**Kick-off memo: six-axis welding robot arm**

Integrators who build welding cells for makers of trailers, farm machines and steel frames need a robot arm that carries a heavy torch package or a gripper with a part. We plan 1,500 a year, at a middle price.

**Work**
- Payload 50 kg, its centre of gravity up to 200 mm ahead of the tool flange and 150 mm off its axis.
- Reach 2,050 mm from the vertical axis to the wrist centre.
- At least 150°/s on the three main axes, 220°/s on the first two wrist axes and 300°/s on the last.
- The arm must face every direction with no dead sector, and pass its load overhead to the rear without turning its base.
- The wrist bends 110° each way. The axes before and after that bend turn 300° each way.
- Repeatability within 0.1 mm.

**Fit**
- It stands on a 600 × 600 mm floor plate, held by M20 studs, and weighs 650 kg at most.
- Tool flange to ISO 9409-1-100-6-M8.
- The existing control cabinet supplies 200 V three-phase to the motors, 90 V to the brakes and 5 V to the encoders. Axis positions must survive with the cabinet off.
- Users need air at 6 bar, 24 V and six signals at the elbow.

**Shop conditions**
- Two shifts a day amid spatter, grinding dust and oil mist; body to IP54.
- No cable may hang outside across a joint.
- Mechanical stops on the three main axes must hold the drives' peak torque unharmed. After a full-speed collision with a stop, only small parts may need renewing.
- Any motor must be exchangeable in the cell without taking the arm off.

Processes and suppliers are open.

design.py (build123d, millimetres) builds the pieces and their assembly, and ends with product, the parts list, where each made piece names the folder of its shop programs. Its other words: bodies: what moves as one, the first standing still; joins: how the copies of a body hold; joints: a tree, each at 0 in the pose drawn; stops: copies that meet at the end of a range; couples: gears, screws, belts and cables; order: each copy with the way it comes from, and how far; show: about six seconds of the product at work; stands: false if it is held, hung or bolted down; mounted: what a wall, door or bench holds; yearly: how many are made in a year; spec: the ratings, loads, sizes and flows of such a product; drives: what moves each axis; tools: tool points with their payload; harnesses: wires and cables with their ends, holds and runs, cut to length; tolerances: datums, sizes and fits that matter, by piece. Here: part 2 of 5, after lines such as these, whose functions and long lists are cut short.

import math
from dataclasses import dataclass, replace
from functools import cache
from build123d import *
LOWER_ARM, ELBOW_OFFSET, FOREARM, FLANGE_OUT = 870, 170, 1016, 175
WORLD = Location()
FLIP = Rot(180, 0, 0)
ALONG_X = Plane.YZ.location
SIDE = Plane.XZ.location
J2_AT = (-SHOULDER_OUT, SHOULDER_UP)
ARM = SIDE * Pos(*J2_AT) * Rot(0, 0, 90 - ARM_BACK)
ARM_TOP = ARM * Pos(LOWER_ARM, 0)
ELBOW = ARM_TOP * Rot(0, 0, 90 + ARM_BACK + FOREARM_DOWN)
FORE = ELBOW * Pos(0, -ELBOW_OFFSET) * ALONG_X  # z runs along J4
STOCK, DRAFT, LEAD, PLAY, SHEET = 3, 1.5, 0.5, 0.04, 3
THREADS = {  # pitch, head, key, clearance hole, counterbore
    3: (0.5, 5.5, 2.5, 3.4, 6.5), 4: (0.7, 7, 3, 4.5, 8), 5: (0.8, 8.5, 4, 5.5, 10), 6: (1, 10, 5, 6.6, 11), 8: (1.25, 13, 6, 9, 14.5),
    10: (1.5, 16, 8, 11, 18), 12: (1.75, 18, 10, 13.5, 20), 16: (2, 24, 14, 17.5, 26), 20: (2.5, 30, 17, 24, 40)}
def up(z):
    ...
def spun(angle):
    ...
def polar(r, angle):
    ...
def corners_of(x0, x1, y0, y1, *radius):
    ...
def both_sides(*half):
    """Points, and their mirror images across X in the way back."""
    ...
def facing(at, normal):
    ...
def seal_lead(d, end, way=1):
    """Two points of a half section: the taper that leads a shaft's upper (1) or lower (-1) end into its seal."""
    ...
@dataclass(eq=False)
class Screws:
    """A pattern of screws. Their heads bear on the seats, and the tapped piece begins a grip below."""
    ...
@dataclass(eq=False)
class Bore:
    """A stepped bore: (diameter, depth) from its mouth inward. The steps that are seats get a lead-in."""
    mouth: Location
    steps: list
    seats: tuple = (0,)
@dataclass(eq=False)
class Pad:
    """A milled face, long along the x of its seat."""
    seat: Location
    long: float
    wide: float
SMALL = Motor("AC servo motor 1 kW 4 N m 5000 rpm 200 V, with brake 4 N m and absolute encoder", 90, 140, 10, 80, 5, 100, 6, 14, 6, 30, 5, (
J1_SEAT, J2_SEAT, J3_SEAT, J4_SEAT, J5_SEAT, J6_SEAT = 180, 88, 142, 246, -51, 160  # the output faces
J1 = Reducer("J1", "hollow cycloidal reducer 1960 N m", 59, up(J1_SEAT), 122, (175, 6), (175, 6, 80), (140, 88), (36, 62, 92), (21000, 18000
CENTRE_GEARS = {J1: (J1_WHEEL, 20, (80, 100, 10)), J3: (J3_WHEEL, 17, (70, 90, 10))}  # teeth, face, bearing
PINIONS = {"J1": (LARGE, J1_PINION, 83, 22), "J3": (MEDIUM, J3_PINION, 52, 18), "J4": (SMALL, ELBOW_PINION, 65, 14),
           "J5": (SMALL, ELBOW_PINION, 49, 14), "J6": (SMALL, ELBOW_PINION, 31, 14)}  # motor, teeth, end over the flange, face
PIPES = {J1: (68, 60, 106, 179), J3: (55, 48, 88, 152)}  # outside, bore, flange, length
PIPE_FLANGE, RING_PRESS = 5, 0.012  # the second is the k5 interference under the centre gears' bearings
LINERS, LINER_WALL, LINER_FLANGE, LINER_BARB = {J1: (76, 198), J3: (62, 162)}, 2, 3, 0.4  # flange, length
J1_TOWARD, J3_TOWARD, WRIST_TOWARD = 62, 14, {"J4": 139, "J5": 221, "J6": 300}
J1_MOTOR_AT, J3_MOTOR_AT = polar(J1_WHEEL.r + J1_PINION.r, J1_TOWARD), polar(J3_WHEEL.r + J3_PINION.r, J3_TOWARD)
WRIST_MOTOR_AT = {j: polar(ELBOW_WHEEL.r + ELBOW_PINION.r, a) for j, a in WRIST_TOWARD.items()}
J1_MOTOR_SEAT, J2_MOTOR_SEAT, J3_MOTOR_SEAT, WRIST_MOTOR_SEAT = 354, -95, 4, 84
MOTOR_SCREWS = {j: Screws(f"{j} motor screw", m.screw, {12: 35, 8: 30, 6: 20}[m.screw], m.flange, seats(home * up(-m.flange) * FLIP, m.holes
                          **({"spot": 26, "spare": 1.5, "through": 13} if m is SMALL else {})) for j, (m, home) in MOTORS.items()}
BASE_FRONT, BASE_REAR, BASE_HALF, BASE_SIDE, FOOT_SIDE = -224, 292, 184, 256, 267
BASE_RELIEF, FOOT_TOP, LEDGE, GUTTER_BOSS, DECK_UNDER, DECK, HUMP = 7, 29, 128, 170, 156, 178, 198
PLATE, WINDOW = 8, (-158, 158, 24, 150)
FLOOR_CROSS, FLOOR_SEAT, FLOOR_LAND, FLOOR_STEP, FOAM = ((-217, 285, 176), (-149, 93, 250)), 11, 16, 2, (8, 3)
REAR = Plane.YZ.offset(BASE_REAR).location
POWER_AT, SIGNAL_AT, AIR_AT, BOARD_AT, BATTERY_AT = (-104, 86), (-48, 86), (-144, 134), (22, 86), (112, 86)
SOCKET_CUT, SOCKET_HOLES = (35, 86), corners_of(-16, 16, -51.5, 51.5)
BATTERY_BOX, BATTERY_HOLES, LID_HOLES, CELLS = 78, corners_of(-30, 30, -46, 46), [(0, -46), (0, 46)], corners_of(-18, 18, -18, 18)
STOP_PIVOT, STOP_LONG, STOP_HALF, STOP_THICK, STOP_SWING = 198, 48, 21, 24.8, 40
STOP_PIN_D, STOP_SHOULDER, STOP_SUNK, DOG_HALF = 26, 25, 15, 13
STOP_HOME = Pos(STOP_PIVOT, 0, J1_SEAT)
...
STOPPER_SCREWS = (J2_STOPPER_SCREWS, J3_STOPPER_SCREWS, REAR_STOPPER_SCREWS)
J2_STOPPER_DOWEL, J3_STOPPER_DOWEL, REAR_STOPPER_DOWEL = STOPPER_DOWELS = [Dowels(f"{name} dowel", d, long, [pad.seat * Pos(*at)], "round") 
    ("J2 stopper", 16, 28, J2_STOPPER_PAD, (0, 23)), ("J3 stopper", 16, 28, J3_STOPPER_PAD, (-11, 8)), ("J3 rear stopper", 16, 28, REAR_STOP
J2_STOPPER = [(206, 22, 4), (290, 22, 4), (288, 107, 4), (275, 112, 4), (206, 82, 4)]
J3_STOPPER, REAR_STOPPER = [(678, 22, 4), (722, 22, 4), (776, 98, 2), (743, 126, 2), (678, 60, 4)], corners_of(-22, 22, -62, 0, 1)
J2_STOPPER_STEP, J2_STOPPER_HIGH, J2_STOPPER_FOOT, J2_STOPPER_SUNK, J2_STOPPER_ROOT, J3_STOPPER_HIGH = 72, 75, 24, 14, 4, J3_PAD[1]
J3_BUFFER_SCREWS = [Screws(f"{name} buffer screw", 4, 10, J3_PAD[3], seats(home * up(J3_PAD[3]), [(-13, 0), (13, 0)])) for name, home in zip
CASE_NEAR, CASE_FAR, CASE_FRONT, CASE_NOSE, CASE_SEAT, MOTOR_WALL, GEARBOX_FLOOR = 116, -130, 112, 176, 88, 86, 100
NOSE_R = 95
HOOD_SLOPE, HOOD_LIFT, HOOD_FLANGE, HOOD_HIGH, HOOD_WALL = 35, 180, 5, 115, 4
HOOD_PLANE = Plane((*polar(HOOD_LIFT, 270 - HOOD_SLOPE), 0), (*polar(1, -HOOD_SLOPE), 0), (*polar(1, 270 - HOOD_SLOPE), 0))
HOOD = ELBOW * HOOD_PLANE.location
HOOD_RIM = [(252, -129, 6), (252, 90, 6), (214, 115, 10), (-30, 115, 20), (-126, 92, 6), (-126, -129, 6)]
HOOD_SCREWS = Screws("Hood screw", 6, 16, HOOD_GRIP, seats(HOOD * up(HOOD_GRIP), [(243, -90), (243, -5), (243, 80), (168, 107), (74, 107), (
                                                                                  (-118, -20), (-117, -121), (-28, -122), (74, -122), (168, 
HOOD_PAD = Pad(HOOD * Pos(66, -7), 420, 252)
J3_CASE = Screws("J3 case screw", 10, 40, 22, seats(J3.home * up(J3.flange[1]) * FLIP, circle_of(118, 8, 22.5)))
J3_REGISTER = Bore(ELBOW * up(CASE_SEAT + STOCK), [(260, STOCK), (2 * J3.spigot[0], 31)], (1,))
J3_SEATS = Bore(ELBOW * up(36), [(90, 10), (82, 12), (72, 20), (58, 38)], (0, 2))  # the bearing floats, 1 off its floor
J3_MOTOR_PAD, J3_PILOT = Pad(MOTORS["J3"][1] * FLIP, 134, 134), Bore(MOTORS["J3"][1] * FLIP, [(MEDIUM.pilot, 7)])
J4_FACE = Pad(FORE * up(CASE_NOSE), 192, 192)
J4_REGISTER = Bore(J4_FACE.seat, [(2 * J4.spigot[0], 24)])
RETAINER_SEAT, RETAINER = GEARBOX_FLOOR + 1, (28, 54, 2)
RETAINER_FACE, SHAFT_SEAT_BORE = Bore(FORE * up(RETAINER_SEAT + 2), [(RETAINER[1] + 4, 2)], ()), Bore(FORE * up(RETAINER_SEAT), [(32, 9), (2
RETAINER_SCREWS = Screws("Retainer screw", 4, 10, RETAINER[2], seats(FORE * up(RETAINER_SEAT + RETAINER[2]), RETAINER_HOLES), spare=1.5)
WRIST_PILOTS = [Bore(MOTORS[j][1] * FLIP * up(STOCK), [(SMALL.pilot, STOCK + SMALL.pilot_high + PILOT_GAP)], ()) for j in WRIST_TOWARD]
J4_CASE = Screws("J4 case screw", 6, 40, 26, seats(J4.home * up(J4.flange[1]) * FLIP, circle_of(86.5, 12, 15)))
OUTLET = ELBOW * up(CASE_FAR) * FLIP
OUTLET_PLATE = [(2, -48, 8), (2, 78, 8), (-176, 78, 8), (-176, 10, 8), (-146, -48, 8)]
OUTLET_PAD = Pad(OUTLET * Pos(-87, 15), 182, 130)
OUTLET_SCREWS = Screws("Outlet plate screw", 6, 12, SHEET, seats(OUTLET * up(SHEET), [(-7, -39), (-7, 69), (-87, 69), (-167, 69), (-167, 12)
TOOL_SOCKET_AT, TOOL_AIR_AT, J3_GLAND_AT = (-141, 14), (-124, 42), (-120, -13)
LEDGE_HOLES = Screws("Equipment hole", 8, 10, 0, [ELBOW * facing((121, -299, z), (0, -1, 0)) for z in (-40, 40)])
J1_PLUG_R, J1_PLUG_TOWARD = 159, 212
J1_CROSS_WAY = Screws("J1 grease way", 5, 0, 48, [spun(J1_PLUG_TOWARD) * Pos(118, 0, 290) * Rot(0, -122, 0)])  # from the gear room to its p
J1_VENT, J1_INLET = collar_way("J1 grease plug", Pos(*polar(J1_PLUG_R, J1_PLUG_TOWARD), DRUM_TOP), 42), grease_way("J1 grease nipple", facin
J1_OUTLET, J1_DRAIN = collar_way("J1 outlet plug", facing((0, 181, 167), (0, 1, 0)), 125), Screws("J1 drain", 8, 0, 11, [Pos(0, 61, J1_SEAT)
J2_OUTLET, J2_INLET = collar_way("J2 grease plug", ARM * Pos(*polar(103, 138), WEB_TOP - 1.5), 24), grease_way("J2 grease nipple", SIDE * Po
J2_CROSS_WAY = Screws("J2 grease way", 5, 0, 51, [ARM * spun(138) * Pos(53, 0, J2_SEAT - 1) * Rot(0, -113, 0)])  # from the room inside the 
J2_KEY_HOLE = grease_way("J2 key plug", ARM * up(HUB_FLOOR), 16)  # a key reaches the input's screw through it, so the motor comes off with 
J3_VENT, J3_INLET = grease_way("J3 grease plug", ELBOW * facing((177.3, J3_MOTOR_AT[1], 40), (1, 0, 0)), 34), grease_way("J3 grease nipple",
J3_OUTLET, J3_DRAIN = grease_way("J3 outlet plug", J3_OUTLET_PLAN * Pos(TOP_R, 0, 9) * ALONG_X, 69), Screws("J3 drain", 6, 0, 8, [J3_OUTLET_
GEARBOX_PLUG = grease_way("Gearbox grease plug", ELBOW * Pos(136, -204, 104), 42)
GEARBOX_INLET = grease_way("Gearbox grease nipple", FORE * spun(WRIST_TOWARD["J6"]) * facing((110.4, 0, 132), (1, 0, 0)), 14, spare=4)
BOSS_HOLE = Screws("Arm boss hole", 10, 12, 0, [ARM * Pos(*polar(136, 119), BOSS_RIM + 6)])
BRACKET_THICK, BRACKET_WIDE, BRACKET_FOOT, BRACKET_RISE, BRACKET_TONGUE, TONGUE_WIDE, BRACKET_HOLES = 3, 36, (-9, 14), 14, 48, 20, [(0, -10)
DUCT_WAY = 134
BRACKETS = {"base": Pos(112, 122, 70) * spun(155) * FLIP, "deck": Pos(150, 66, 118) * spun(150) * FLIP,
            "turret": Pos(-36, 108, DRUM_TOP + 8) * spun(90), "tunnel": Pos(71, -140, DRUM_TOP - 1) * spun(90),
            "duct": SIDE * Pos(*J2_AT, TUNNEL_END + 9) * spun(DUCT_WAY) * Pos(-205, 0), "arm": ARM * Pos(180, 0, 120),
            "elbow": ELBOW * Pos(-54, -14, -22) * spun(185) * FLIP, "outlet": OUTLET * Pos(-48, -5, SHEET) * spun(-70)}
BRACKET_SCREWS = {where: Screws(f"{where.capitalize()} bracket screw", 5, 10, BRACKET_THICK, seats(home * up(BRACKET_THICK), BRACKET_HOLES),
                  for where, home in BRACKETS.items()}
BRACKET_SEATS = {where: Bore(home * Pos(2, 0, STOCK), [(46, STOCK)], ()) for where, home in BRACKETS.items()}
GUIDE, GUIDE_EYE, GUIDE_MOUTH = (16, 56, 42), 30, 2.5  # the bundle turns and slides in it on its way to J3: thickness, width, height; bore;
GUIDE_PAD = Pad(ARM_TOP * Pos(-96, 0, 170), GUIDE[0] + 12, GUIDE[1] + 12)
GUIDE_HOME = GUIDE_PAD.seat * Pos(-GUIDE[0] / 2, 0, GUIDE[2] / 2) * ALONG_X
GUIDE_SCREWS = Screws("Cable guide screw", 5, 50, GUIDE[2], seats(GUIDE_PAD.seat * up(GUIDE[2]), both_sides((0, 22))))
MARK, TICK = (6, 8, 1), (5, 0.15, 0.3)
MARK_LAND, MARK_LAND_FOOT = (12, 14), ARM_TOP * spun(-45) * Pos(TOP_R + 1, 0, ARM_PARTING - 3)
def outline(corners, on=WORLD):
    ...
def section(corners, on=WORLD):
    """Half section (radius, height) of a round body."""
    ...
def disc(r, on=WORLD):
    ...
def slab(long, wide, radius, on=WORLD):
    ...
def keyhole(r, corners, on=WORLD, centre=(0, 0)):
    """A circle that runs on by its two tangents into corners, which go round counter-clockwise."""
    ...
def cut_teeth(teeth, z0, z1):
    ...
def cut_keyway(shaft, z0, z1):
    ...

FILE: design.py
def sink(profile, places, home):
    """Takes a round tool's half section away at each place."""
    with BuildPart() as tool:
        revolve(section(profile), Axis.Z)
    with Locations(*[home.inverse() * place for place in places]):
        add(tool.part, mode=Mode.SUBTRACT)


def drill_point(d, z):
    return [(d / 2, z), (0, z - 0.3 * d)]


def clear(home, *patterns):
    """Clearance holes, with their counterbores."""
    for s in patterns:
        hole, bore = [d / 2 for d in THREADS[s.d][3:]]
        top = [(0, s.sunk), (bore, s.sunk), (bore, 0), (hole, 0)] if s.sunk else [(0, 0.5), (hole, 0.5)]
        sink([*top, (hole, -s.grip - 0.5), (0, -s.grip - 0.5)], s.seats, home)


def tap(home, *patterns):
    """Tapped holes, with their spot faces."""
    for s in patterns:
        top = [(0, 6), (s.spot / 2, 6), (s.spot / 2, 0), (s.d / 2, 0)] if s.spot else [(0, 1), (s.d / 2, 1)]
        sink([*top, (s.d / 2, -s.tapped), (s.tap_drill / 2, -s.tapped), *drill_point(s.tap_drill, -s.drilled)], [seat * up(-s.grip) for seat in s.seats], home)


def ream(home, *patterns, over=False):
    """Reamed holes in the piece under the joint, or in the one over it."""
    for pins in patterns:
        r = pins.d / 2
        sink([(0, 0.5), (r, 0.5), (r, -pins.reamed), (pins.pilot / 2, -pins.reamed), *drill_point(pins.pilot, -pins.reamed - 1)], [s * FLIP if over else s for s in pins.seats], home)


def bore(home, *bores):
    for b in bores:
        profile, z = [], 0
        for k, (d, deep) in enumerate(b.steps):
            profile += [(d / 2 + LEAD, z), (d / 2, z - LEAD)] if k in b.seats else [(d / 2, z)]
            profile, z = profile + [(d / 2, -deep)], -deep
        sink([(0, 0.5), (profile[0][0], 0.5), *profile, (0, z)], [b.mouth], home)


def face_off(home, *pads, corner=0, deep=12):
    for pad in pads:
        extrude(slab(pad.long + 4 * (not corner), pad.wide + 4 * (not corner), corner, home.inverse() * pad.seat), deep, mode=Mode.SUBTRACT)


def bracket_boss(home, where, tall):
    """The cast boss under a tie bracket."""
    extrude(disc(19 + tall * 0.05, home.inverse() * BRACKETS[where] * Pos(2, 0, -tall)), tall + STOCK, taper=2.5)


def bracket_seat(home, *places):
    for where in places:
        bore(home, BRACKET_SEATS[where])
        tap(home, BRACKET_SCREWS[where])


def lump(sketch, high, edge=0, taper=DRAFT):
    """A drafted cast body with its far edges rounded."""
    with BuildPart() as body:
        extrude(sketch, high, taper=taper)
        if edge:
            way = sketch.faces()[0].normal_at() * high
            fillet(body.faces().sort_by(Axis((0, 0, 0), way))[-1].edges(), edge)
    return body.part


def rim_of(body, way):
    """The edges round the faces that look up (1) or down (-1)."""
    edges = [e for face in body.faces() if face.normal_at().Z * way > 0.5 for e in face.edges()]
    return [e for e in edges if sum(e.is_same(other) for other in edges) == 1]


def blend_in(builder, body, radius, mode=Mode.ADD):
    """Joins or cuts a body, and rounds the seam."""
    add(body, mode=mode)
    fillet(builder.edges(Select.NEW), radius)


# ================================================================ base
def stop_pocket(inset=0, z=0):
    """The stop lever swings in it until its flank lies on the wall."""
    x, y, _ = Vector(64 - inset, STOP_HALF + 0.1 - inset).rotate(Axis.Z, STOP_SWING)
    return keyhole(STOP_HALF + 0.1 - inset, both_sides((x, -y, 11), (74 - inset, -y, 11)), STOP_HOME * up(z))


def floor_plan(inset, z=0):
    (front, rear, half), (left, right, reach) = [(x0 + inset, x1 - inset, y - inset) for x0, x1, y in FLOOR_CROSS]
    tip, nook = 30 - inset, 4 + inset
    return outline(both_sides((rear, half, tip), (right, half, nook), (right, reach, tip), (left, reach, tip), (left, half, nook), (front, half, tip)), up(z))


@cache
def base_casting():
    floor, rear = up(BASE_RELIEF), BASE_REAR + 8
    with BuildPart() as side:
        add(lump(outline(corners_of(-157, 100, 150, BASE_SIDE, 10), floor), DECK - BASE_RELIEF))
        extrude(outline([(140, DECK - 0.5), (178, DECK - 0.5, 30), (262, 155), (262, 190), (140, 190)], ALONG_X), 200, both=True, mode=Mode.SUBTRACT)
        fillet(rim_of(side, 1), 4)
        add(lump(outline(corners_of(-200, -92, 184, 300, 20), up(LEDGE + 60)), -60, 5, 8), mode=Mode.SUBTRACT)  # ledge of the front eye
        add(lump(slab(24, 22, 5, Pos(-74, 238, 140)), 26, 2, 3))
        add(lump(outline(corners_of(208, rear, 150, 236, 6), floor), LEDGE - BASE_RELIEF, 4))
        add(lump(outline(corners_of(250, 286, 200, 243, 3), floor), LEDGE - BASE_RELIEF - 3))
        loft([outline(corners_of(x, rear, 160, y, 3), up(z)) for x, y, z in ((275, 208, LEDGE - 2), (278, 178, DECK - 2))])  # the back wall runs down to the rear eye's ledge
        for x in (-156, 209):  # round backs of the anchors' niches
            add(lump(outline([(-34, -10), (-34, 0), (0, 0, 28), (0, 34), (10, 34), (10, -10)], floor * Pos(x, BASE_HALF - 1)), LEDGE - BASE_RELIEF - 3))
        add(lump(slab(48, 54, 8, Pos(-194, 151, DECK - 6)), 9, 1.5))  # land on the deck's front corner
        for foot in ([(BASE_FRONT, 150), (-150, 150), (-150, 250), (-156, FOOT_SIDE), (-198, FOOT_SIDE), (BASE_FRONT, 238)],
                     [(90, 150), (215, 150), (208, FOOT_SIDE), (165, FOOT_SIDE), (160, 254), (90, 254)]):
            add(lump(outline(foot, floor), FOOT_TOP - BASE_RELIEF, 2))
        for sole in ([(BASE_FRONT, 178), (-156, 178), (-156, FOOT_SIDE), (-198, FOOT_SIDE), (BASE_FRONT, 238)],
                     [(128, 178), (208, 178), (208, FOOT_SIDE), (165, FOOT_SIDE), (160, 254), (128, 254)]):
            add(lump(outline(sole, floor), -BASE_RELIEF - STOCK))
    with BuildPart() as hump:
        loft([outline(corners_of(150, rear - 4.6, -179, 179, 4), up(DECK - 6)), outline(corners_of(150, rear - 5.5, -152, 152, 4), up(HUMP))])
        revolve(section([(0, DECK), (186, DECK), (232, HUMP + 1), (0, HUMP + 1)]), Axis.Z, mode=Mode.SUBTRACT)
        add(lump(stop_pocket(STOCK, 2), 24, taper=-2), mode=Mode.SUBTRACT)
    with BuildPart() as base:
        add(lump(outline(corners_of(BASE_FRONT, rear, -BASE_HALF, BASE_HALF, 12), floor), DECK - BASE_RELIEF, 4))
        add(side.part)
        add(side.part.mirror(Plane.XZ))
        add(hump.part)
        for way in (-1, 1):  # the gutters that drain the deck
            loft([outline([(-44 + k, z, 14), (12 - k, z, 14), (76 - k, z + 60), (-98 + k, z + 60)], Pos(0, way * y) * SIDE) for y, z, k in ((140, DECK + 1, 10), (262, 116, 0))], mode=Mode.SUBTRACT)
        add(lump(slab(28, 72, 12, Pos(-18, -160, 136)), GUTTER_BOSS - 136, 2, 3))
        add(lump(outline(corners_of(-16, 16, 128, 184, 3), up(136)), J1_SEAT - 136, 2))  # boss of the grease outlet
        add(lump(disc(135, up(DECK - 1)), J1_SEAT + 5 + STOCK - DECK))
        add(lump(slab(28, 74, 6, ZERO_HOME * up(-6)), 6 + STOCK))
        add(lump(disc(STOP_HALF - 1, STOP_HOME * up(-3)), 3 + 2))
        # the room for the harness, open underneath
        add(lump(outline(corners_of(-208, 276, -128, 128, 20), floor), DECK_UNDER + 2 - BASE_RELIEF, 8, 2), mode=Mode.SUBTRACT)
        add(lump(outline(corners_of(70, 276, -168, 168, 20), floor), DECK_UNDER - BASE_RELIEF, 8, 2.2), mode=Mode.SUBTRACT)
        add(lump(outline(corners_of(-140, 84, -241, 241, 20), floor), 86, 8, 2), mode=Mode.SUBTRACT)
        add(lump(outline(corners_of(-206, -80, -168, 168, 20), floor), 140, 8, 2.2), mode=Mode.SUBTRACT)
        extrude(floor_plan(2, BASE_RELIEF), WINDOW[2] - BASE_RELIEF)  # the ledge for the bottom cover
        add(lump(floor_plan(FLOOR_LAND + FOAM[0] + 1, BASE_RELIEF), WINDOW[2]), mode=Mode.SUBTRACT)
        add(lump(disc(118, up(DECK_UNDER + 3)), -3 - STOCK))
        extrude(disc(31, up(DECK_UNDER - STOCK)), 40, taper=2, mode=Mode.SUBTRACT)
        bracket_boss(WORLD, "base", 90)
        bracket_boss(WORLD, "deck", 42)
        add(lump(disc(24, Pos(STOP_PIVOT, 0, DECK_UNDER + 4)), -42, 4, 3))
        for seat in BASE_BOND.seats:
            add(lump(disc(12, seat * up(-36)), 37, taper=2.5))
        extrude(outline(corners_of(*WINDOW, 10), REAR * up(-26)), 40, mode=Mode.SUBTRACT)
        split(bisect_by=Plane(REAR * up(STOCK)), keep=Keep.BOTTOM)
    return base.part


def make_base():
    with BuildPart() as base:
        add(base_casting())
        face_off(WORLD, *BASE_FEET, BASE_BACK, BASE_TOP, ZERO_PAD, *SIDE_PADS)
        extrude(stop_pocket(), HUMP - DECK, mode=Mode.SUBTRACT)
        extrude(floor_plan(0, FLOOR_SEAT), -FLOOR_SEAT, mode=Mode.SUBTRACT)
        extrude(floor_plan(FLOOR_LAND, FLOOR_SEAT), FLOOR_STEP, mode=Mode.SUBTRACT)
        bore(WORLD, BASE_REGISTER, BASE_UNDER, STOP_SOCKET)
        bracket_seat(WORLD, "base", "deck")
        clear(WORLD, ANCHORS, J1_OUT, J1_DRAIN)
        tap(WORLD, EYES, GUTTER_SCREWS, PLATE_SCREWS, STOP_SCREW, ZERO_SCREWS, SIDE_HOLES, EARTH_SCREW, BASE_BOND, J1_PIPE_SCREWS, FLOOR_SCREWS, J1_OUTLET)
        ream(WORLD, J1_DOWEL, over=True)
    return base.part


def make_bottom_cover():
    with BuildPart() as cover:
        extrude(floor_plan(1), SHEET)
        clear(up(FLOOR_SEAT - SHEET), FLOOR_SCREWS)
    return cover.part


def make_bottom_seal():
    """Foam tape, stuck all round the cover; drawn free."""
    with BuildPart() as seal:
        with BuildSketch():
            add(floor_plan(FLOOR_LAND + LEAD))
            add(floor_plan(FLOOR_LAND + LEAD + FOAM[0]), mode=Mode.SUBTRACT)
        extrude(amount=FOAM[1])
    return seal.part


CONNECTOR_PLATE = [(-226, 12, 6), (226, 12, 6), (226, 120, 6), (176, 120, 6), (156, 184, 6), (-156, 184, 6), (-176, 120, 6), (-226, 120, 6)]


def connector_blank():
    with BuildPart() as plate:
        with BuildSketch():
            add(outline(CONNECTOR_PLATE))
            with Locations(POWER_AT, SIGNAL_AT):
                RectangleRounded(*SOCKET_CUT, 3, mode=Mode.SUBTRACT)
            with Locations(BATTERY_AT):
                RectangleRounded(BATTERY_BOX + 1, BATTERY_BOX + 1, 8, mode=Mode.SUBTRACT)
            with Locations(AIR_AT):
                Circle(7.25, mode=Mode.SUBTRACT)
        extrude(amount=PLATE)
        clear(REAR, PLATE_SCREWS)
    return plate.part


def make_connector_plate():
    with BuildPart() as plate:
        add(connector_blank())
        for pattern in (SOCKET_SCREWS, BATTERY_SCREWS, BOARD_POSTS, PLATE_BOND):
            with Locations(*[REAR.inverse() * seat for seat in pattern.seats]):
                Hole(pattern.d / 2)
    return plate.part


# The dog's edge meets the pin 29 over the lever. J1's peak torque (21 kN, 350 MPa) leaves the pin straight. In a crash it is the buffer: its mild steel folds at 36 kN, rising to 50,
# and takes 1.5 kJ while the brake takes the rest. 50 kN are 950 MPa in the pivot's sunk shoulder (class 12.9) and 250 in the turret's dog. Lever and pin are then renewed.
PIN_R, PIN_LONG = STOP_PIN_D / 2, 74
STOP_PIN = [(0, 0), (PIN_R + 0.02, 0, -1), (PIN_R + 0.02, 46), (PIN_R + 3, 49), (PIN_R + 3, 51), (PIN_R, 51), (PIN_R, PIN_LONG, -2), (0, PIN_LONG)]
PULLER_HOLE = Screws("Puller hole", 8, 8, 0, [up(PIN_LONG)])
STOP_BORES = [Bore(Pos(x, 0, STOP_THICK), [(d, STOP_THICK + 1)]) for x, d in ((0, STOP_SHOULDER), (STOP_LONG, STOP_PIN_D))]


def stop_plan():
    with BuildSketch() as plan:
        with Locations((STOP_LONG / 2, 0)):
            SlotCenterToCenter(STOP_LONG, 2 * STOP_HALF)
    return plan.sketch


def make_stop_lever():
    with BuildPart() as lever:
        extrude(stop_plan(), STOP_THICK)
        bore(WORLD, *STOP_BORES)
    return lever.part


def make_stop_pin():
    with BuildPart() as pin:
        revolve(section(STOP_PIN), Axis.Z)
        tap(WORLD, PULLER_HOLE)
    return pin.part


ZERO_BRACKET, ZERO_HIGH, POINTER_FROM, POINTER_UNDER = both_sides((13, 35, 11), (-15, 35, 11), (-15, 10, 7), (-74, 7, 3)), 28, -24, 15


def make_zero_bracket():
    with BuildPart() as bracket:
        extrude(outline(ZERO_BRACKET), ZERO_HIGH)
        extrude(outline(corners_of(-80, POINTER_FROM, -20, 20)), POINTER_UNDER, mode=Mode.SUBTRACT)
        clear(ZERO_HOME, ZERO_SCREWS)
    return bracket.part


def pipe_section(reducer):
    outside, inside, flange, long = [PIPES[reducer][k] / (2 if k < 3 else 1) for k in range(4)]
    return [(inside, -PIPE_FLANGE, -1), (flange, -PIPE_FLANGE, -LEAD), (flange, 0), (outside - PLAY / 2, 0), *seal_lead(2 * outside - PLAY, long), (inside, long)]


def make_cable_pipe(reducer, home, screws):
    with BuildPart() as pipe:
        revolve(section(pipe_section(reducer)), Axis.Z)
        clear(home, screws)
    return pipe.part


def liner_section(reducer):
    """The harness glides in it, past the pipe's ends and the casting's edge. A barb snaps out behind the pipe."""
    (_, bore_d, _, pipe_end), (flange, long) = PIPES[reducer], LINERS[reducer]
    skin, barb, hole, foot = bore_d / 2 - 0.1, bore_d / 2 + LINER_BARB, bore_d / 2 - LINER_WALL, -PIPE_FLANGE - LINER_FLANGE
    return [(hole, foot, -2), (flange / 2, foot, -1), (flange / 2, -PIPE_FLANGE), (skin, -PIPE_FLANGE), (skin, pipe_end + 0.2), (barb, pipe_end + 0.2), (barb, pipe_end + 2),
            (skin, pipe_end + 6), (skin, long, -0.4), (hole, long, -1)]


def make_liner(reducer):
    with BuildPart() as liner:
        revolve(section(liner_section(reducer)), Axis.Z)
    return liner.part


def make_zero_mark():
    with BuildPart() as mark:
        extrude(slab(*MARK[:2], 1), MARK[2])
        extrude(slab(*TICK[:2], 0, up(MARK[2])), -TICK[2], mode=Mode.SUBTRACT)
    return mark.part


def make_cable_guide():
    thick, eye, mouth = GUIDE[0], GUIDE_EYE / 2, GUIDE_EYE / 2 + GUIDE_MOUTH
    with BuildPart() as guide:
        extrude(slab(*GUIDE[1:], 1), thick)
        sink([(0, 0), (mouth, 0), (eye, GUIDE_MOUTH), (eye, thick - GUIDE_MOUTH), (mouth, thick), (0, thick)], [WORLD], WORLD)
        clear(GUIDE_HOME, GUIDE_SCREWS)
    return guide.part


def make_tie_bracket():
    t, (heel, toe) = BRACKET_THICK, BRACKET_FOOT
    with BuildPart() as bracket:
        extrude(section([(heel, 0), (toe + t, 0, 2 * t), (toe + t, BRACKET_RISE - t, t), (BRACKET_TONGUE, BRACKET_RISE - t), (BRACKET_TONGUE, BRACKET_RISE),
                         (toe, BRACKET_RISE, 2 * t), (toe, t, t), (heel, t)]), BRACKET_WIDE / 2, both=True)
        extrude(outline(bracket_plan(BRACKET_TONGUE)), BRACKET_RISE, mode=Mode.INTERSECT)
        clear(BRACKETS["base"], BRACKET_SCREWS["base"])
    return bracket.part


def bracket_plan(end):
    """Foot, tongue, and the two ears at its end that keep the tie on."""
    foot, tongue = BRACKET_WIDE / 2, TONGUE_WIDE / 2
    return both_sides((BRACKET_FOOT[0], foot, 4), (8, foot, 4), (8, tongue, 1), (end - 5, tongue, 1), (end - 5, tongue + 3, 1), (end, tongue + 3, 1))

# ================================================================ turret
@cache
def turret_casting():
    x0, x1 = BOX_X
    j2 = SIDE * Pos(*J2_AT)
    under = TURRET_UNDER - STOCK
    with BuildPart() as buttress:  # under the flange, on both sides of the dog
        extrude(outline([(-DOG_WEB, under + 2), (-DOG_WEB / 2, DOG_UNDER, 10), (DOG_WEB / 2, DOG_UNDER, 10), (DOG_WEB, under + 2)], ALONG_X), -TURRET_R)
        extrude(disc(TURRET_R - 2), under + 2, mode=Mode.INTERSECT)
        extrude(outline(both_sides((-186, 42), (-219, DOG_HALF)), up(DOG_UNDER)), under - DOG_UNDER)
        extrude(disc(J1.flange[0] + 6), under + 2, mode=Mode.SUBTRACT)
    with BuildPart() as turret:
        revolve(section([(0, under), (TURRET_R, under, 2), (TURRET_R, TURRET_RIM, 4), (DRUM_R + 1, TURRET_RIM, 8), (DRUM_R - 2, DRUM_TOP, 12), (0, DRUM_TOP)]), Axis.Z)
        # the wall that carries J2, with the motor's boss and two ribs behind it
        add(lump(keyhole(WALL_R, [(-222, 326), (-190, 272), (10, 272)], SIDE * up(WALL_NEAR), J2_AT), WALL_FAR - WALL_NEAR, 6))
        add(lump(disc(150, j2 * up(WALL_FAR + 1)), -37, 8, 30))
        add(lump(slab(180, 180, 14, j2 * up(WALL_FAR)), J2_MOTOR_SEAT - STOCK - WALL_FAR, taper=0))
        for x, reach in ((-128, 100), (-78, 140)):
            extrude(outline([(40, 340), (reach, 340), (reach, 362), (84, 470), (40, 470)], Pos(x, 0) * ALONG_X), 11, both=True)
        extrude(outline([polar(170, 107), polar(181, 107), polar(182, 116), polar(181, 125), polar(170, 125)], j2 * up(WALL_NEAR - 1)), -16)  # land on the wall's upper rim
        # the J1 pinion's pocket and motor plate
        add(lump(slab(140, 144, 50, Pos(J1_MOTOR_AT[0], 146, 330)), under - 330, 6, 0))
        extrude(outline(corners_of(-12, 170, 52, MOTOR_COVER_FAR, 10), up(320)), J1_MOTOR_SEAT - 1 - 320)
        extrude(slab(176, 176, 20, Pos(*J1_MOTOR_AT, 340)), J1_MOTOR_SEAT + STOCK - 340)
        # cable box over the J1 axis, and the tunnel to the duct
        add(lump(outline([(-48, 340), (x1, 340), (x1, BOX_TOP, 6), (x0, BOX_TOP, 6), (x0, 490, 20), (-48, 418, 20)], SIDE * up(WALL_FAR)), BOX_NEAR - 2 - WALL_FAR, 3, 0))
        extrude(slab(*BOX_COVER, COVER_CORNER, BOX_PAD.seat * up(-8)), 8 + STOCK)
        extrude(outline(TUNNEL_SECTION, SIDE * up(30)), TUNNEL_END + STOCK - 30)
        extrude(slab(*TUNNEL_COVER, COVER_CORNER, TUNNEL_PAD.seat * up(-8)), 8 + STOCK)
        extrude(outline([(-130, 272), (-168, 272), (-TUNNEL_END - STOCK, 306), (-TUNNEL_END - STOCK, 344), (-130, 344)], Pos(x0 + 6, 0) * ALONG_X), 62)
        # seats of the J2 buffers, each on two cheeks beside its nut, and the dog that swings the J1 stop
        add(lump(slab(60, 96, 8, Pos(*REAR_BUFFER_AT) * Pos(0, 21)), -BUFFERS.grip, 2, 0))
        add(lump(outline([(44, BOX_TOP - 8), (x1, BOX_TOP - 8), (x1, 592), (68, 592), (66, BOX_TOP, 6), (44, BOX_TOP - 1)], SIDE * up(WALL_FAR + 2)), 88, taper=0))
        extrude(outline(corners_of(-15, 15, BOX_TOP, REAR_BUFFER_AT[2] - BUFFERS.grip, 4), SIDE * Pos(REAR_BUFFER_AT[0], 0, 5)), 44, mode=Mode.SUBTRACT)
        add(lump(disc(29, FRONT_BUFFER), -20, 3, 0))
        add(lump(outline([(-202, 345, 3), (-221, 298, 3), (-189, 272), (-150, 272), (-150, 324)], SIDE * up(WALL_NEAR - 4)), 57, 2, 0))
        extrude(outline(corners_of(-BUFFERS.grip - NUT_ROOM, -BUFFERS.grip, -15, 15, 3), FRONT_BUFFER_PLAN * up(-14)), 46, mode=Mode.SUBTRACT)
        extrude(outline([(-190, under), (-202, under), (-202, DOG_UNDER, 3), (-246, DOG_UNDER, 3), (-246, DOG_TOP, 3), (-190, DOG_TOP)], SIDE), DOG_HALF, both=True)
        extrude(outline(both_sides((-190, 40), (-240, DOG_HALF)), up(under)), DOG_TOP - under)
        add(buttress.part)
        # the grease plug's boss, and the land beside it
        add(lump(disc(17, Pos(*polar(J1_PLUG_R, J1_PLUG_TOWARD), TURRET_RIM)), DRUM_TOP + 2 - TURRET_RIM, 2))
        revolve(section([(160, 292), (DRUM_R + 3, 292, 2), (DRUM_R + 1, 336, 2), (160, 336)], spun(224)), Axis.Z, 28)
        # rooms for the gears and cables
        revolve(section([(0, under), (137, under), (137, 267), (123, 267), (123, 318, 8), (61, 318, 8), (60, 295), (33, 295), (33, DRUM_TOP + 1), (0, DRUM_TOP + 1)]), Axis.Z, mode=Mode.SUBTRACT)
        extrude(disc(55, Pos(*J1_MOTOR_AT, 268)), 100, mode=Mode.SUBTRACT)
        revolve(section([(0, 0), (164, 0), (164, WALL_NEAR - 1), (135, WALL_NEAR - 1), (135, -36), (112, -36), (100, -50), (54, -56), (54, -100), (0, -100)], j2), Axis(j2.position, (0, 1, 0)), mode=Mode.SUBTRACT)
        extrude(outline([(-39, DRUM_TOP), (x1 - 14, DRUM_TOP), (x1 - 14, BOX_TOP - 20, 6), (x0 + 14, BOX_TOP - 20, 6), (x0 + 14, 490, 10), (-39, 413, 14)], SIDE * up(WALL_FAR + 10)), 76, mode=Mode.SUBTRACT)
        extrude(slab(64, 84, 10, BOX_PAD.seat * up(6)), -20, mode=Mode.SUBTRACT)
        extrude(outline(corners_of(x0 + 14, x1 - 14, DRUM_TOP, TUNNEL_TOP - 10, 5), SIDE * up(20)), 200, mode=Mode.SUBTRACT)
        extrude(slab(66, 104, 10, TUNNEL_PAD.seat * up(6)), -20, mode=Mode.SUBTRACT)
        extrude(disc(16, MOTOR_GROMMET * up(1)), -12, mode=Mode.SUBTRACT)
        bracket_boss(WORLD, "turret", 12)
        bracket_boss(WORLD, "tunnel", 4)
    return turret.part


def make_turret():
    with BuildPart() as turret:
        add(turret_casting())
        face_off(WORLD, J2_MOTOR_PAD, DUCT_PAD, BOX_PAD, TUNNEL_PAD, J1_MOTOR_PAD)
        bore(WORLD, TURRET_BORE, TURRET_SEATS, J2_REGISTER, J1_PILOT, J2_PILOT)
        bracket_seat(WORLD, "turret", "tunnel")
        clear(WORLD, BUFFERS, J1_CROSS_WAY, DOG_HOLE)
        tap(WORLD, J1_CASE, J2_CASE, MOTOR_SCREWS["J1"], MOTOR_SCREWS["J2"], RIM_HOLES, BOX_SCREWS, TUNNEL_SCREWS, DUCT_SCREWS, MOTOR_COVER_SCREWS,
            J1_VENT, J1_INLET, J2_INLET)
    return turret.part


def facets(planes, inset=0, edge=0):
    """The body behind flat facets, each given by a point and its outward normal."""
    with BuildPart() as body:
        Box(2000, 2000, 2000)
        for at, normal, *is_open in planes:
            split(bisect_by=Plane(at, z_dir=normal).offset(10 * bool(inset) if is_open else -inset), keep=Keep.BOTTOM)
        mouths = [Plane(at, z_dir=normal) for at, normal, *is_open in planes if is_open]
        fillet([e for e in body.edges() if all(m.to_local_coords(e.center()).Z < -0.01 for m in mouths)], edge)
    return body.part


MOTOR_COVER = [((0, 52, 0), (0, -1, 0)), ((0, MOTOR_COVER_FAR + MOTOR_COVER_WALL, 0), (0, 1, 0)), ((0, 0, 646), (0, 0, 1)), ((212, 0, 0), (1, 0, 0)), ((212, 0, 432), (12, 0, -4)),
               ((190, 0, 622), (2, 0, 1)), ((150, 0, 646), (1, 0, 2)), ((92, 52, 634), (4.5, -7, 10)), ((-10, 0, 0), (-1, 0, 0), "open"), ((0, 0, 324), (0, 0, -1), "open")]


@cache
def motor_cover_casting():
    with BuildPart() as cover:
        add(facets(MOTOR_COVER, edge=7))
        add(facets(MOTOR_COVER, MOTOR_COVER_WALL, 3), mode=Mode.SUBTRACT)
        extrude(outline([(-20, 300), (174, 300), (174, J1_MOTOR_SEAT + 2, 4), (4, J1_MOTOR_SEAT + 2, 4), (4, 628, 4), (-20, 628)], SIDE * up(-40)), -30, mode=Mode.SUBTRACT)
    return cover.part


def make_motor_cover():
    with BuildPart() as cover:
        add(motor_cover_casting())
        clear(WORLD, MOTOR_COVER_SCREWS)
    return cover.part


def duct_plan(inset, z):
    k = inset * 0.41
    return keyhole(DUCT_R - inset, [(14 + k, 303 + inset, 14), (80 - k, 303 + inset, 14), (120 - inset, 340 + k, 14), (120 - inset, 418 - inset, 12), (79 - k, 418 - inset, 12)], up(z), J2_AT)


@cache
def duct_casting():
    with BuildPart() as duct:
        add(lump(duct_plan(0, DUCT_JOINT + 2), TUNNEL_END + 1 - DUCT_JOINT - 2, 4, 2))
        add(lump(outline([(26, 312, 6), (78, 312, 6), (113, 344, 6), (113, 411, 6), (26, 411, 6)], up(TUNNEL_END + 2)), -4, taper=5))
        collar, inside, seat, land = SIDE.inverse() * DUCT_SEAL, COLLAR_BORE / 2, COLLAR_D / 2 + 2, COLLAR_LAND / 2
        revolve(section([(inside - 2, -2), (inside - 2, -1), (inside, -1, 1.5), (inside + 0.4, COLLAR_HIGH, 1), (seat - 0.2, COLLAR_HIGH, 1), (seat, 2, 1.5),
                         (land - 0.2, 2, 1), (land, -1, 1.5), (land + 2, -1), (land + 2, -2)], collar), collar.z_axis)
        for screw_seat in DUCT_SCREWS.seats:  # two pads, level with the collar, carry the foot while the rim is milled, and are then faced off
            add(lump(disc(12, SIDE.inverse() * screw_seat * up(-DUCT_SCREWS.grip)), -COLLAR_HIGH, taper=30))
        add(lump(duct_plan(DUCT_RIM_WIDE, DUCT_JOINT + 2), TUNNEL_END + 7 - DUCT_JOINT - 2, 3, 3), mode=Mode.SUBTRACT)
        add(lump(outline(corners_of(36, 99, 352, 397, 10), up(TUNNEL_END + 8)), -12, taper=3), mode=Mode.SUBTRACT)
        add(lump(disc(41, Pos(*J2_AT, TUNNEL_END + 8)), -12, taper=3), mode=Mode.SUBTRACT)
        bracket_boss(SIDE, "duct", 4)
    return duct.part


DUCT_RIM = Pad(SIDE * Pos(*J2_AT, DUCT_JOINT) * spun(DUCT_WAY) * Pos(-146, -12), 420, 160)
DUCT_FOOT = Pad(DUCT_PAD.seat * FLIP, 96, 104)


def make_duct():
    with BuildPart() as duct:
        add(duct_casting())
        face_off(SIDE, DUCT_RIM, DUCT_FOOT)
        r, past = COLLAR_D / 2, COLLAR_LAND / 2 + 1
        sink([(r, 0), (past, 0), (past, COLLAR_HIGH), (r - LEAD, COLLAR_HIGH), (r, COLLAR_HIGH - LEAD)], [DUCT_SEAL], SIDE)
        bracket_seat(SIDE, "duct")
        clear(SIDE, DUCT_SCREWS)
        tap(SIDE, DUCT_LID_SCREWS)
    return duct.part


def lid_scallops(across):
    a, b = [(SIDE.inverse() * seat).position for seat in LID_FLUTE]
    with BuildSketch() as plan:
        with Locations(*[tuple((SIDE.inverse() * seat).position)[:2] for seat in DUCT_LID_SCREWS.seats if seat not in LID_FLUTE]):
            Circle(across / 2)
        SlotCenterPoint(((a.X + b.X) / 2, (a.Y + b.Y) / 2), (a.X, a.Y), across)
    return up(DUCT_JOINT + DUCT_FLANGE) * plan.sketch


@cache
def duct_lid_casting():
    slope = Plane((44, 0, DUCT_TOP), z_dir=(16, 0, 70))  # the crown falls off toward the rear
    with BuildPart() as crown:
        add(lump(duct_plan(8, DUCT_JOINT + 2), DUCT_TOP - DUCT_JOINT - 2, 8, 5))
        split(bisect_by=slope, keep=Keep.BOTTOM)
        extrude(lid_scallops(LID_SCALLOP), 30, taper=-3, mode=Mode.SUBTRACT)
    with BuildPart() as room:
        add(lump(duct_plan(DUCT_RIM_WIDE, DUCT_JOINT - 2), DUCT_TOP - DUCT_JOINT - 3, 3, 3))
        split(bisect_by=slope.offset(-5), keep=Keep.BOTTOM)
        extrude(up(-9) * lid_scallops(LID_SCALLOP + 14), 32, taper=-3, mode=Mode.SUBTRACT)
    with BuildPart() as lid:
        add(lump(duct_plan(0, DUCT_JOINT - 2), DUCT_FLANGE + 2, 2, 3))
        add(crown.part)
        add(room.part, mode=Mode.SUBTRACT)
    return lid.part


DUCT_LID_RIM = Pad(DUCT_RIM.seat * FLIP, DUCT_RIM.long, DUCT_RIM.wide)


def make_duct_lid():
    with BuildPart() as lid:
        add(duct_lid_casting())
        face_off(SIDE, DUCT_LID_RIM)
        clear(SIDE, DUCT_LID_SCREWS)
    return lid.part


def make_cover(size, pad, screws):
    """The flat covers of cable box, tunnel and lower arm."""
    with BuildPart() as cover:
        extrude(slab(*size, COVER_CORNER), SHEET)
        clear(pad.seat, screws)
    return cover.part


# ================================================================ lower arm
def arm_plan(inset, z, start):
    half, top = ARM_HALF - inset, TOP_R - inset
    side = [(start, half), (645, half - 2, 260), (748, top - 2, 120)]
    return keyhole(top, side[::-1] + [(x, -y, *r) for x, y, *r in side], up(z), (LOWER_ARM, 0))


def arm_depth(inset):
    """The arm seen from its front edge: deep at the shoulder, and slim where the elbow housing swings past."""
    return section([(-170, 60 + inset), (300, 60 + inset, 150), (530, 140 + inset, 400), (1000, 140 + inset), (1000, TOP_FACE - 2 - inset), (725, TOP_FACE - 2 - inset, 600),
                    (275, ARM_FACE - 1 - inset, 600), (-170, ARM_FACE - 1 - inset)])


SHOULDER_ROWS = [(-160, 158, 156, 155), (-80, 160, 157, 155), (0, 172, 164, 156), (80, 186, 173, 156), (160, 186, 170, 154), (240, 182, 164, 153), (320, 174, 160, 153)]


def shoulder_section(x, *heights):
    """The crown of the shoulder boss across the arm: heights at 56, 108 and 160 from the middle."""
    crown = both_sides(*[(z, y) for y, z in zip((160, 108, 56), heights[::-1])])
    with BuildSketch() as sketch:
        with BuildLine():
            Spline(*[(y, z) for z, y in crown], tangents=[(-1, 0), (-1, 0)])
            Polyline((-160, heights[2]), (-160, 40), (160, 40), (160, heights[2]))
        make_face()
    return Pos(x, 0) * ALONG_X * sketch.sketch


@cache
def lower_arm_body():
    flare = keyhole(BOSS_R, [(316, 9 - ARM_HALF, 12), (316, ARM_HALF - 9, 12)], up(ARM_PARTING - 6))
    with BuildPart() as beam:
        extrude(arm_plan(0, ARM_PARTING, 20), 80, taper=DRAFT)
        extrude(arm_plan(0, ARM_PARTING, 20), -100, taper=DRAFT)
        extrude(arm_depth(0), 200, both=True, mode=Mode.INTERSECT)
        fillet(rim_of(beam, 1), 15)
        fillet(rim_of(beam, -1), 8)
    with BuildPart() as crown:
        loft([shoulder_section(*row) for row in SHOULDER_ROWS])
        extrude(flare, 60, taper=DRAFT, mode=Mode.INTERSECT)
        fillet(rim_of(crown, 1), 7)
    with BuildPart() as skirt:
        extrude(up(1) * arm_depth(0), 200, both=True)
        add(lump(disc(BOSS_R + 1, up(70)), BOSS_SKIRT - 70, 0, 1))
        extrude(flare, -120, taper=1, mode=Mode.INTERSECT)
    with BuildPart() as pockets:  # for the output screws, round the hub and between its three ribs
        revolve(section([(HUB_R + 1, WEB_TOP), (129, WEB_TOP), (141, 215), (HUB_R - 9, 215)]), Axis.Z)
        add(lump(outline([(0, -30), (150, -52), (150, 70), (0, 30)], up(WEB_TOP - 1)), 90, taper=6), mode=Mode.SUBTRACT)
        for angle in (119, 245):
            add(lump(outline(corners_of(0, 160, -16, 16), up(WEB_TOP - 1) * spun(angle)), 90, taper=8), mode=Mode.SUBTRACT)
        fillet([e for e in pockets.edges() if WEB_TOP + 1 < e.center().Z < 214], 14)
        fillet(pockets.edges().group_by(Axis.Z)[0], 7)
    with BuildPart() as arm:
        add([beam.part, crown.part, skirt.part])
        add(pockets.part, mode=Mode.SUBTRACT)
        revolve(section([(0, WEB_TOP), (HUB_R, WEB_TOP), (HUB_R - 6, HUB_TOP, 4), (0, HUB_TOP)]), Axis.Z)
        add(lump(disc(16, Pos(*polar(136, 119), WEB_TOP - 1)), BOSS_RIM + 7 - WEB_TOP, 2))
        add(lump(slab(8, MARK_LAND[0], 1, ARM.inverse() * MARK_LAND_FOOT * Pos(-4, 0)), MARK_LAND[1]))  # land of the J3 zero mark
        # pads that are milled
        add(lump(slab(ARM_COVER[0] + 2, ARM_COVER[1] + 2, 8, Pos(183, 0, ARM_FACE - 8)), 9 + STOCK))
        add(lump(keyhole(TOP_R - 2.5, [(736, 101, 8), (736, -101, 8)], up(TOP_FACE - 16), (LOWER_ARM, 0)), 16 + STOCK))
        add(lump(disc(100, Pos(LOWER_ARM, 0, 142)), -4 - STOCK))
        for pad in (J3_STOPPER_PAD, REAR_STOPPER_PAD):
            add(lump(slab(pad.long, pad.wide, 6, ARM.inverse() * pad.seat * up(-8)), 8 + STOCK))
        revolve(section([(0, 30), (146, 30), (144, 86, 3), (134, 86), (133, J2_SEAT - 7), (66, J2_SEAT - 7), (64, 92), (0, 92)]), Axis.Z, mode=Mode.SUBTRACT)
    return arm.part


@cache
def lower_arm_room():
    """The cable way through hub, beam and top boss, with the three openings that carry its core."""
    with BuildPart() as room:
        extrude(outline(corners_of(154, 790, -ARM_HALF + ARM_WALL + 3, ARM_HALF - ARM_WALL - 3, 12), up(60)), 160)
        extrude(arm_depth(ARM_WALL), 200, both=True, mode=Mode.INTERSECT)
        fillet(rim_of(room, 1) + rim_of(room, -1), 6)
        for seat in ARM_COVER_SCREWS.seats + ELBOW_COVER_SCREWS.seats:
            extrude(disc(13, ARM.inverse() * seat), -32, mode=Mode.SUBTRACT)
        extrude(slab(J2_STOPPER_PAD.long + 16, J2_STOPPER_PAD.wide + 16, 16, ARM.inverse() * J2_STOPPER_PAD.seat), J2_STOPPER_SUNK, both=True, mode=Mode.SUBTRACT)
        extrude(slab(78, 50, 13, ARM.inverse() * J2_STOPPER_DOWEL.seats[0]), -32, mode=Mode.SUBTRACT)
        for pad in (J3_STOPPER_PAD, REAR_STOPPER_PAD):
            extrude(slab(pad.long, pad.wide, 10, ARM.inverse() * pad.seat), -23, mode=Mode.SUBTRACT)
        revolve(section([(0, HUB_FLOOR), (HUB_ROOM_R, HUB_FLOOR, 10), (HUB_ROOM_R, HUB_ROOF, 4), (HUB_MOUTH / 2, HUB_ROOF, 4), (HUB_MOUTH / 2, ARM_FACE + 30), (0, ARM_FACE + 30)]), Axis.Z)
        extrude(outline(corners_of(-24, 34, 120, 188, 10), Pos(30, 0) * ALONG_X), 132)
        extrude(slab(100, 92, 14, Pos(185, 0, 170)), 60)
        add(lump(keyhole(85, [(758, 40, 14), (758, -40, 14)], up(TOP_FACE + 24), (LOWER_ARM, 0)), TOP_FLOOR + STOCK - TOP_FACE - 24, 2, 0))
        extrude(disc(24, Pos(LOWER_ARM, 0, 115)), 60)
    return room.part


@cache
def lower_arm_casting():
    with BuildPart() as arm:
        add(lower_arm_body())
        add(lower_arm_room(), mode=Mode.SUBTRACT)
        bracket_boss(ARM, "arm", 54)
        add(lump(disc(14, ARM.inverse() * ARM_BOND.seats[0] * up(-55)), 56, taper=2.5))
        add(lump(slab(GUIDE_PAD.long - 2, GUIDE_PAD.wide - 2, 10, ARM.inverse() * GUIDE_PAD.seat * up(-24)), 24 + STOCK))
    return arm.part


def make_lower_arm():
    with BuildPart() as arm:
        add(lower_arm_casting())
        face_off(ARM, ARM_PAD, TOP_PAD, ARM_TOP_UNDER, J3_STOPPER_PAD, REAR_STOPPER_PAD)
        face_off(ARM, J2_STOPPER_PAD, corner=11, deep=J2_STOPPER_SUNK + 1)
        bore(ARM, ARM_LOW_SEAT, ARM_TOP_SEAT, ARM_TOP_FLOOR, HUB_TRACK)
        face_off(ARM, GUIDE_PAD, corner=11)
        bracket_seat(ARM, "arm")
        clear(ARM, J2_OUTER, J2_INNER, J3_OUT, J2_CROSS_WAY, J3_DRAIN)
        tap(ARM, ARM_COVER_SCREWS, ELBOW_COVER_SCREWS, BLANK_SCREWS, J3_PIPE_SCREWS, *STOPPER_SCREWS, J2_OUTLET, J2_KEY_HOLE, J3_OUTLET, BOSS_HOLE, ARM_BOND, GUIDE_SCREWS)
        ream(ARM, J2_DOWEL, J3_DOWEL, over=True)
        ream(ARM, *STOPPER_DOWELS)
    return arm.part


def make_elbow_cover():
    with BuildPart() as cover:
        extrude(keyhole(TOP_R - 3, [(-64, 104, 6), (-130, 70, 6), (-130, -70, 6), (-64, -104, 6)]), SHEET)
        with Locations(ELBOW_PLUG_AT):
            Hole(8)
        clear(ARM_TOP * up(TOP_FACE), ELBOW_COVER_SCREWS)
    return cover.part


def make_j2_stopper():
    """J2's peak torque and the loaded arm's weight put 43 kN on the block: 360 MPa in its foot, 215 in the dowel, 30 kN on a screw and 140 MPa in the turret's rear seat.
    In a crash the foot bends at about 130 kN, before screws or castings break, and block and buffer are renewed.
    The foot is let into the arm, where the rear buffer passes over it"""
    with BuildPart() as stopper:
        extrude(outline(J2_STOPPER), -J2_STOPPER_HIGH)
        extrude(outline([(0, -J2_STOPPER_FOOT), (J2_STOPPER_STEP, -J2_STOPPER_FOOT, J2_STOPPER_ROOT), (J2_STOPPER_STEP, -90), (0, -90)], ALONG_X), 300, mode=Mode.SUBTRACT)
        clear(J2_STOPPER_HOME, J2_STOPPER_SCREWS)
        ream(J2_STOPPER_HOME, J2_STOPPER_DOWEL, over=True)
    return stopper.part


def make_j3_stopper(plan, home, screws, dowel, *buffer_screws):
    """J3's peak torque puts 19 kN on either block. A crash at full load and speed (475 J) crushes the buffer, which is renewed, and winds up the arms to 120 kN:
    600 MPa of shear in the hardened dowel, which bears 140 kN, and 115 of bending in the elbow's lug."""
    with BuildPart() as stopper:
        extrude(outline(plan), -J3_STOPPER_HIGH)
        clear(home, screws)
        tap(home, *buffer_screws)
        ream(home, dowel, over=True)
    return stopper.part


FRONT_PIN_HOLE, REAR_PIN_HOLE = [replace(dowel, length=2 * J3_STOPPER_HIGH) for dowel in (J3_STOPPER_DOWEL, REAR_STOPPER_DOWEL)]  # reamed right through
J3_STOPPERS = {"J3 stopper": (J3_STOPPER, J3_STOPPER_HOME, J3_STOPPER_SCREWS, FRONT_PIN_HOLE),
               "J3 rear stopper": (REAR_STOPPER, REAR_STOPPER_HOME, REAR_STOPPER_SCREWS, REAR_PIN_HOLE, J3_BUFFER_SCREWS[1])}


# ================================================================ elbow
def on_slope(u, lift=STOCK):
    """A point of the side view on the hood's joint face."""
    p = HOOD_PLANE.from_local_coords((u, 0, lift))
    return p.X, p.Y

@cache
def elbow_casting():
    fore, hood = ELBOW.inverse() * FORE, HOOD_PLANE.location
    forearm_axis = Axis(fore.position, (1, 0, 0))
    front, rear, chin = on_slope(262), on_slope(-128), on_slope(-128, -20)
    with BuildPart() as cheek:  # the side wall that stands round the J3 reducer
        add(lump(outline([front, rear, chin, (*on_slope(-26, -22), 20), (-84, -133, 20), (52, -133, 20), (98, -96, 4), (CASE_FRONT, -108)]), CASE_NEAR + 2, 0, 1))
        fillet(cheek.edges().sort_by_distance((CASE_FRONT, -ELBOW_OFFSET, CASE_NEAR))[0], 14)
        split(bisect_by=Plane((0, -264, CASE_NEAR + 2), z_dir=(0, -1, 1.1)), keep=Keep.BOTTOM)
        extrude(outline([(-131, 92), (-30, CASE_NEAR + 1, 30), (280, CASE_NEAR + 1), (280, 130), (-131, 130)], hood), 260, both=True, mode=Mode.SUBTRACT)
    with BuildPart() as far_box:
        add(lump(outline([front, rear, (-164, 36, 20), (-146, 54, 20), (38, 54, 10), (38, -58), (CASE_FRONT, -58, 12)]), CASE_FAR + 1, 0, 1))
        extrude(section([(39, 0), (8, CASE_FAR), (60, CASE_FAR), (60, 0)], Pos(0, -58)), -130, mode=Mode.SUBTRACT)
    with BuildPart() as nose:  # it holds the wrist's three gear pairs
        revolve(section([(0, 92), (98, 92), (NOSE_R, CASE_NOSE + STOCK), (0, CASE_NOSE + STOCK)]), Axis.Z)
        for at in WRIST_MOTOR_AT.values():
            blend_in(nose, lump(disc(40, Pos(*at, 92) * spun(180 + math.degrees(math.atan2(at[1], at[0])))), 70, 14, 3), 8)
    with BuildPart() as room:  # for the wrist motors and their cables
        extrude(outline([(MOTOR_WALL, -300), (-198, -104), (-194, -64), (-156, 32, 14), (-142, 44, 14), (29, 44, 6), (29, -68), (MOTOR_WALL, -68, 6)]), CASE_FAR + 9)
        extrude(section([(31, 0), (0, CASE_FAR), (60, CASE_FAR), (60, 0)], Pos(0, -68)), -130, mode=Mode.SUBTRACT)
        extrude(outline([(MOTOR_WALL, -300), (-140, -141), (MOTOR_WALL, -141, 6)]), 98)
        extrude(outline([(-50, -142), (-122, -72, 60), (-146, 0, 10), (-168, 0, 6), (-194, -64), (-176, -142)]), 72)
        split(bisect_by=HOOD_PLANE.offset(-13), keep=Keep.BOTTOM)
        extrude(outline([(230, -115, 8), (230, 97, 8), (-24, 97, 20), (-110, 72, 8), (-110, -115, 8)], hood * up(-14)), 30)
        split(bisect_by=Plane.YZ.offset(MOTOR_WALL), keep=Keep.BOTTOM)
    with BuildPart() as relief:  # it keeps the walls round the J3 gears even
        for plan in ([(MOTOR_WALL, -142), (MOTOR_WALL, -68, 6), (29, -68), (-20, 44), (-140, 44, 14), (-160, 0), (-120, -142)], [(-130, 58, 4), (-99, 99, 60), (8, 133, 60), (30, 129, 8), (30, 58, 8)]):
            extrude(outline(plan), 50)
        revolve(section([(0, -1), (50, -1), (52, 24, 6), (95, 24, 6), (96, 51), (0, 51)]), Axis.Z, mode=Mode.SUBTRACT)
        for r, place in ((13, J3_INLET.seats[0]), (23, BRACKETS["elbow"])):
            extrude(disc(r, ELBOW.inverse() * place), -80, mode=Mode.SUBTRACT)
        add(lump(outline([(118, -48, 6), (152, -48, 6), (152, -90, 6), (138, -102, 6), (98, -102, 6), (98, -70, 6)], up(12)), 68, 4, 0))
        extrude(outline(corners_of(120, 152, -70, -48, 6)), 12)
    with BuildPart() as elbow:
        add(lump(outline([rear, (-166, 36, 40), (-110, 112, 100), (10, 152, 130), (178, 98, 18), (178, -44, 18), (166, -84), (100, -138), on_slope(0)]), CASE_SEAT + STOCK, 0, 1))
        add(lump(outline([(*on_slope(-34, -23), 4), (*on_slope(-82, -22), 4), (-128, -56, 4)], up(CASE_SEAT + 6)), -15, taper=6), mode=Mode.SUBTRACT)
        add(lump(outline([(*on_slope(-92, -22), 4), (*on_slope(-120, -22), 4), (-160, 24, 4), (-138, 10, 4)], up(CASE_SEAT + 6)), -15, taper=6), mode=Mode.SUBTRACT)
        add([cheek.part, far_box.part, fore * nose.part])
        add(lump(outline(OUTLET_PLATE, ELBOW.inverse() * OUTLET * up(-6)), 6 + STOCK))
        add(lump(outline(corners_of(96, 173, -146, -76, 20), up(20)), 92, 16))
        extrude(outline([(96, -299), (131, -299, 2), (131, -279, 4), (96, -268)], up(-70)), 156)  # ledge for the user's equipment
        extrude(outline([(100, -282), (128, -282), (168, -258), (100, -250)]), 9, both=True)
        blend_in(elbow, lump(disc(14, Pos(136, -204, 60)), 44, 2, 3), 5)
        add(lump(disc(8, facing((161, -258, 0), (0, -1, 0))), 15, 3, 3))
        add(lump(slab(*J3_LUG, 2, J3_LUG_PLAN * Pos(0, -J3_LUG[1] / 2, 90)), 48, 1, 0))  # the lug between J3's two stoppers
        add(room.part, mode=Mode.SUBTRACT)
        add(relief.part, mode=Mode.SUBTRACT)
        for pattern in (MOTOR_SCREWS[j] for j in WRIST_TOWARD):
            for seat in pattern.seats:
                extrude(disc(9, ELBOW.inverse() * seat * up(-SMALL.flange - 3)), 5)
        for seat in OUTLET_SCREWS.seats:
            extrude(disc(9, ELBOW.inverse() * seat * up(-5)), -18)
        extrude(outline([(-17, -29, 8), (-17, 59, 8), (-157, 59, 8), (-157, 14, 8), (-134, -29, 8)], ELBOW.inverse() * OUTLET * up(6)), -30, mode=Mode.SUBTRACT)
        bracket_boss(ELBOW, "elbow", 24)
        # gear rooms
        revolve(section([(0, RETAINER_SEAT + 2), (26, RETAINER_SEAT + 2), (28, GEARBOX_FLOOR), (54, GEARBOX_FLOOR, 3), (54, 140), (69, 150), (69, 185), (0, 185)], fore), forearm_axis, mode=Mode.SUBTRACT)
        for at in WRIST_MOTOR_AT.values():
            add(lump(disc(29, fore * Pos(*at, 78)), 75, 3, 0), mode=Mode.SUBTRACT)
        revolve(section([(0, -1), (26, -1), (26, 36), (83, 36, 3), (83, 63), (101, 63), (101, CASE_SEAT + STOCK), (132, CASE_SEAT + STOCK), (134, 140), (0, 140)]), Axis.Z, mode=Mode.SUBTRACT)
        extrude(disc(39, Pos(*J3_MOTOR_AT, -1)), 59, mode=Mode.SUBTRACT)
    return elbow.part


def make_elbow_housing():
    with BuildPart() as elbow:
        add(elbow_casting())
        face_off(ELBOW, HOOD_PAD, J4_FACE, OUTLET_PAD)
        face_off(ELBOW, J3_MOTOR_PAD, corner=11)
        bore(ELBOW, J3_REGISTER, J3_SEATS, J3_PILOT, J4_REGISTER, RETAINER_FACE, SHAFT_SEAT_BORE, *WRIST_PILOTS)
        bracket_seat(ELBOW, "elbow")
        tap(ELBOW, HOOD_SCREWS, J3_CASE, J4_CASE, OUTLET_SCREWS, LEDGE_HOLES, J3_BUFFER_SCREWS[0], RETAINER_SCREWS, J3_INLET, J3_VENT, GEARBOX_INLET, GEARBOX_PLUG,
            *[MOTOR_SCREWS[j] for j in ("J3", "J4", "J5", "J6")])
    return elbow.part


HOOD_FACETS = [((0, 0, HOOD_HIGH), (0, 0, 1)), ((76, 0, HOOD_HIGH), (0.7, 0, 1)), ((8, 0, HOOD_HIGH), (-1, 0, 0.7)), ((0, 101.5, 0), (0, 1, 0.03)), ((0, -116, 0), (0, -1, 0.16)),
               ((16, 101.5, 0), (-0.44, 1, 0.02)), ((0, 0, -2), (0, 0, -1), "open")]
HOOD_UNDER = Pad(HOOD * Pos(57.5, -7) * FLIP, 392, 248)


@cache
def hood_casting():
    with BuildPart() as hood:
        add(lump(outline(HOOD_RIM, up(-2)), HOOD_FLANGE + 2, taper=3))
        add(facets(HOOD_FACETS, edge=4))
        add(facets(HOOD_FACETS, HOOD_WALL, 2), mode=Mode.SUBTRACT)
    return hood.part


def make_hood():
    with BuildPart() as hood:
        add(hood_casting())
        face_off(HOOD, HOOD_UNDER)
        clear(HOOD, HOOD_SCREWS)
    return hood.part


def outlet_blank():
    with BuildPart() as plate:
        extrude(outline(OUTLET_PLATE), SHEET)
        for at, d in ((TOOL_SOCKET_AT, 16.5), (TOOL_AIR_AT, 14.5), (J3_GLAND_AT, 20.5)):
            with Locations(at):
                Hole(d / 2)
        clear(OUTLET, OUTLET_SCREWS)
    return plate.part


def make_outlet_plate():
    with BuildPart() as plate:
        add(outlet_blank())
        tap(OUTLET, BRACKET_SCREWS["outlet"])
    return plate.part


# ================================================================ spur gears and drive shafts
def centre_gear_section(reducer):
    teeth, face, (seat, _, wide) = CENTRE_GEARS[reducer]
    hole, pilot, journal = reducer.input[0], reducer.input[0] + 6 - PLAY / 2, (seat + RING_PRESS) / 2
    return [(hole, -3), (pilot, -3, -LEAD), (pilot, 0), (teeth.tip, 0, -LEAD), (teeth.tip, face, -LEAD), (seat / 2 + 3, face), (seat / 2 + 3, face + 2), (journal, face + 2),
            (journal, face + 2 + wide, -LEAD), (hole, face + 2 + wide, -LEAD)]


def make_centre_gear(reducer, screws):
    teeth, face, _ = CENTRE_GEARS[reducer]
    with BuildPart() as gear:
        revolve(section(centre_gear_section(reducer)), Axis.Z)
        cut_teeth(teeth, 0, face)
        clear(reducer.home * up(reducer.input[2]), screws)
    return gear.part


def pinion_section(joint):
    motor, teeth, end, face = PINIONS[joint]
    hole, hub, step, room = motor.shaft / 2, motor.shaft / 2 + 7.5, motor.shaft_end + 1, motor.washer[0] / 2 + 0.5
    mouth = [(room, end, -LEAD), (room, step), (hole, step)] if end > step else [(hole, end)]
    return [(hole, motor.collar, -LEAD), (hub, motor.collar, -LEAD), (hub, end - face), (teeth.tip, end - face, -LEAD), (teeth.tip, end, -LEAD), *mouth]


def make_pinion(joint):
    motor, teeth, end, face = PINIONS[joint]
    with BuildPart() as pinion:
        revolve(section(pinion_section(joint)), Axis.Z)
        cut_teeth(teeth, end - face, end)
        cut_keyway(motor.shaft, motor.collar, end)
    return pinion.part
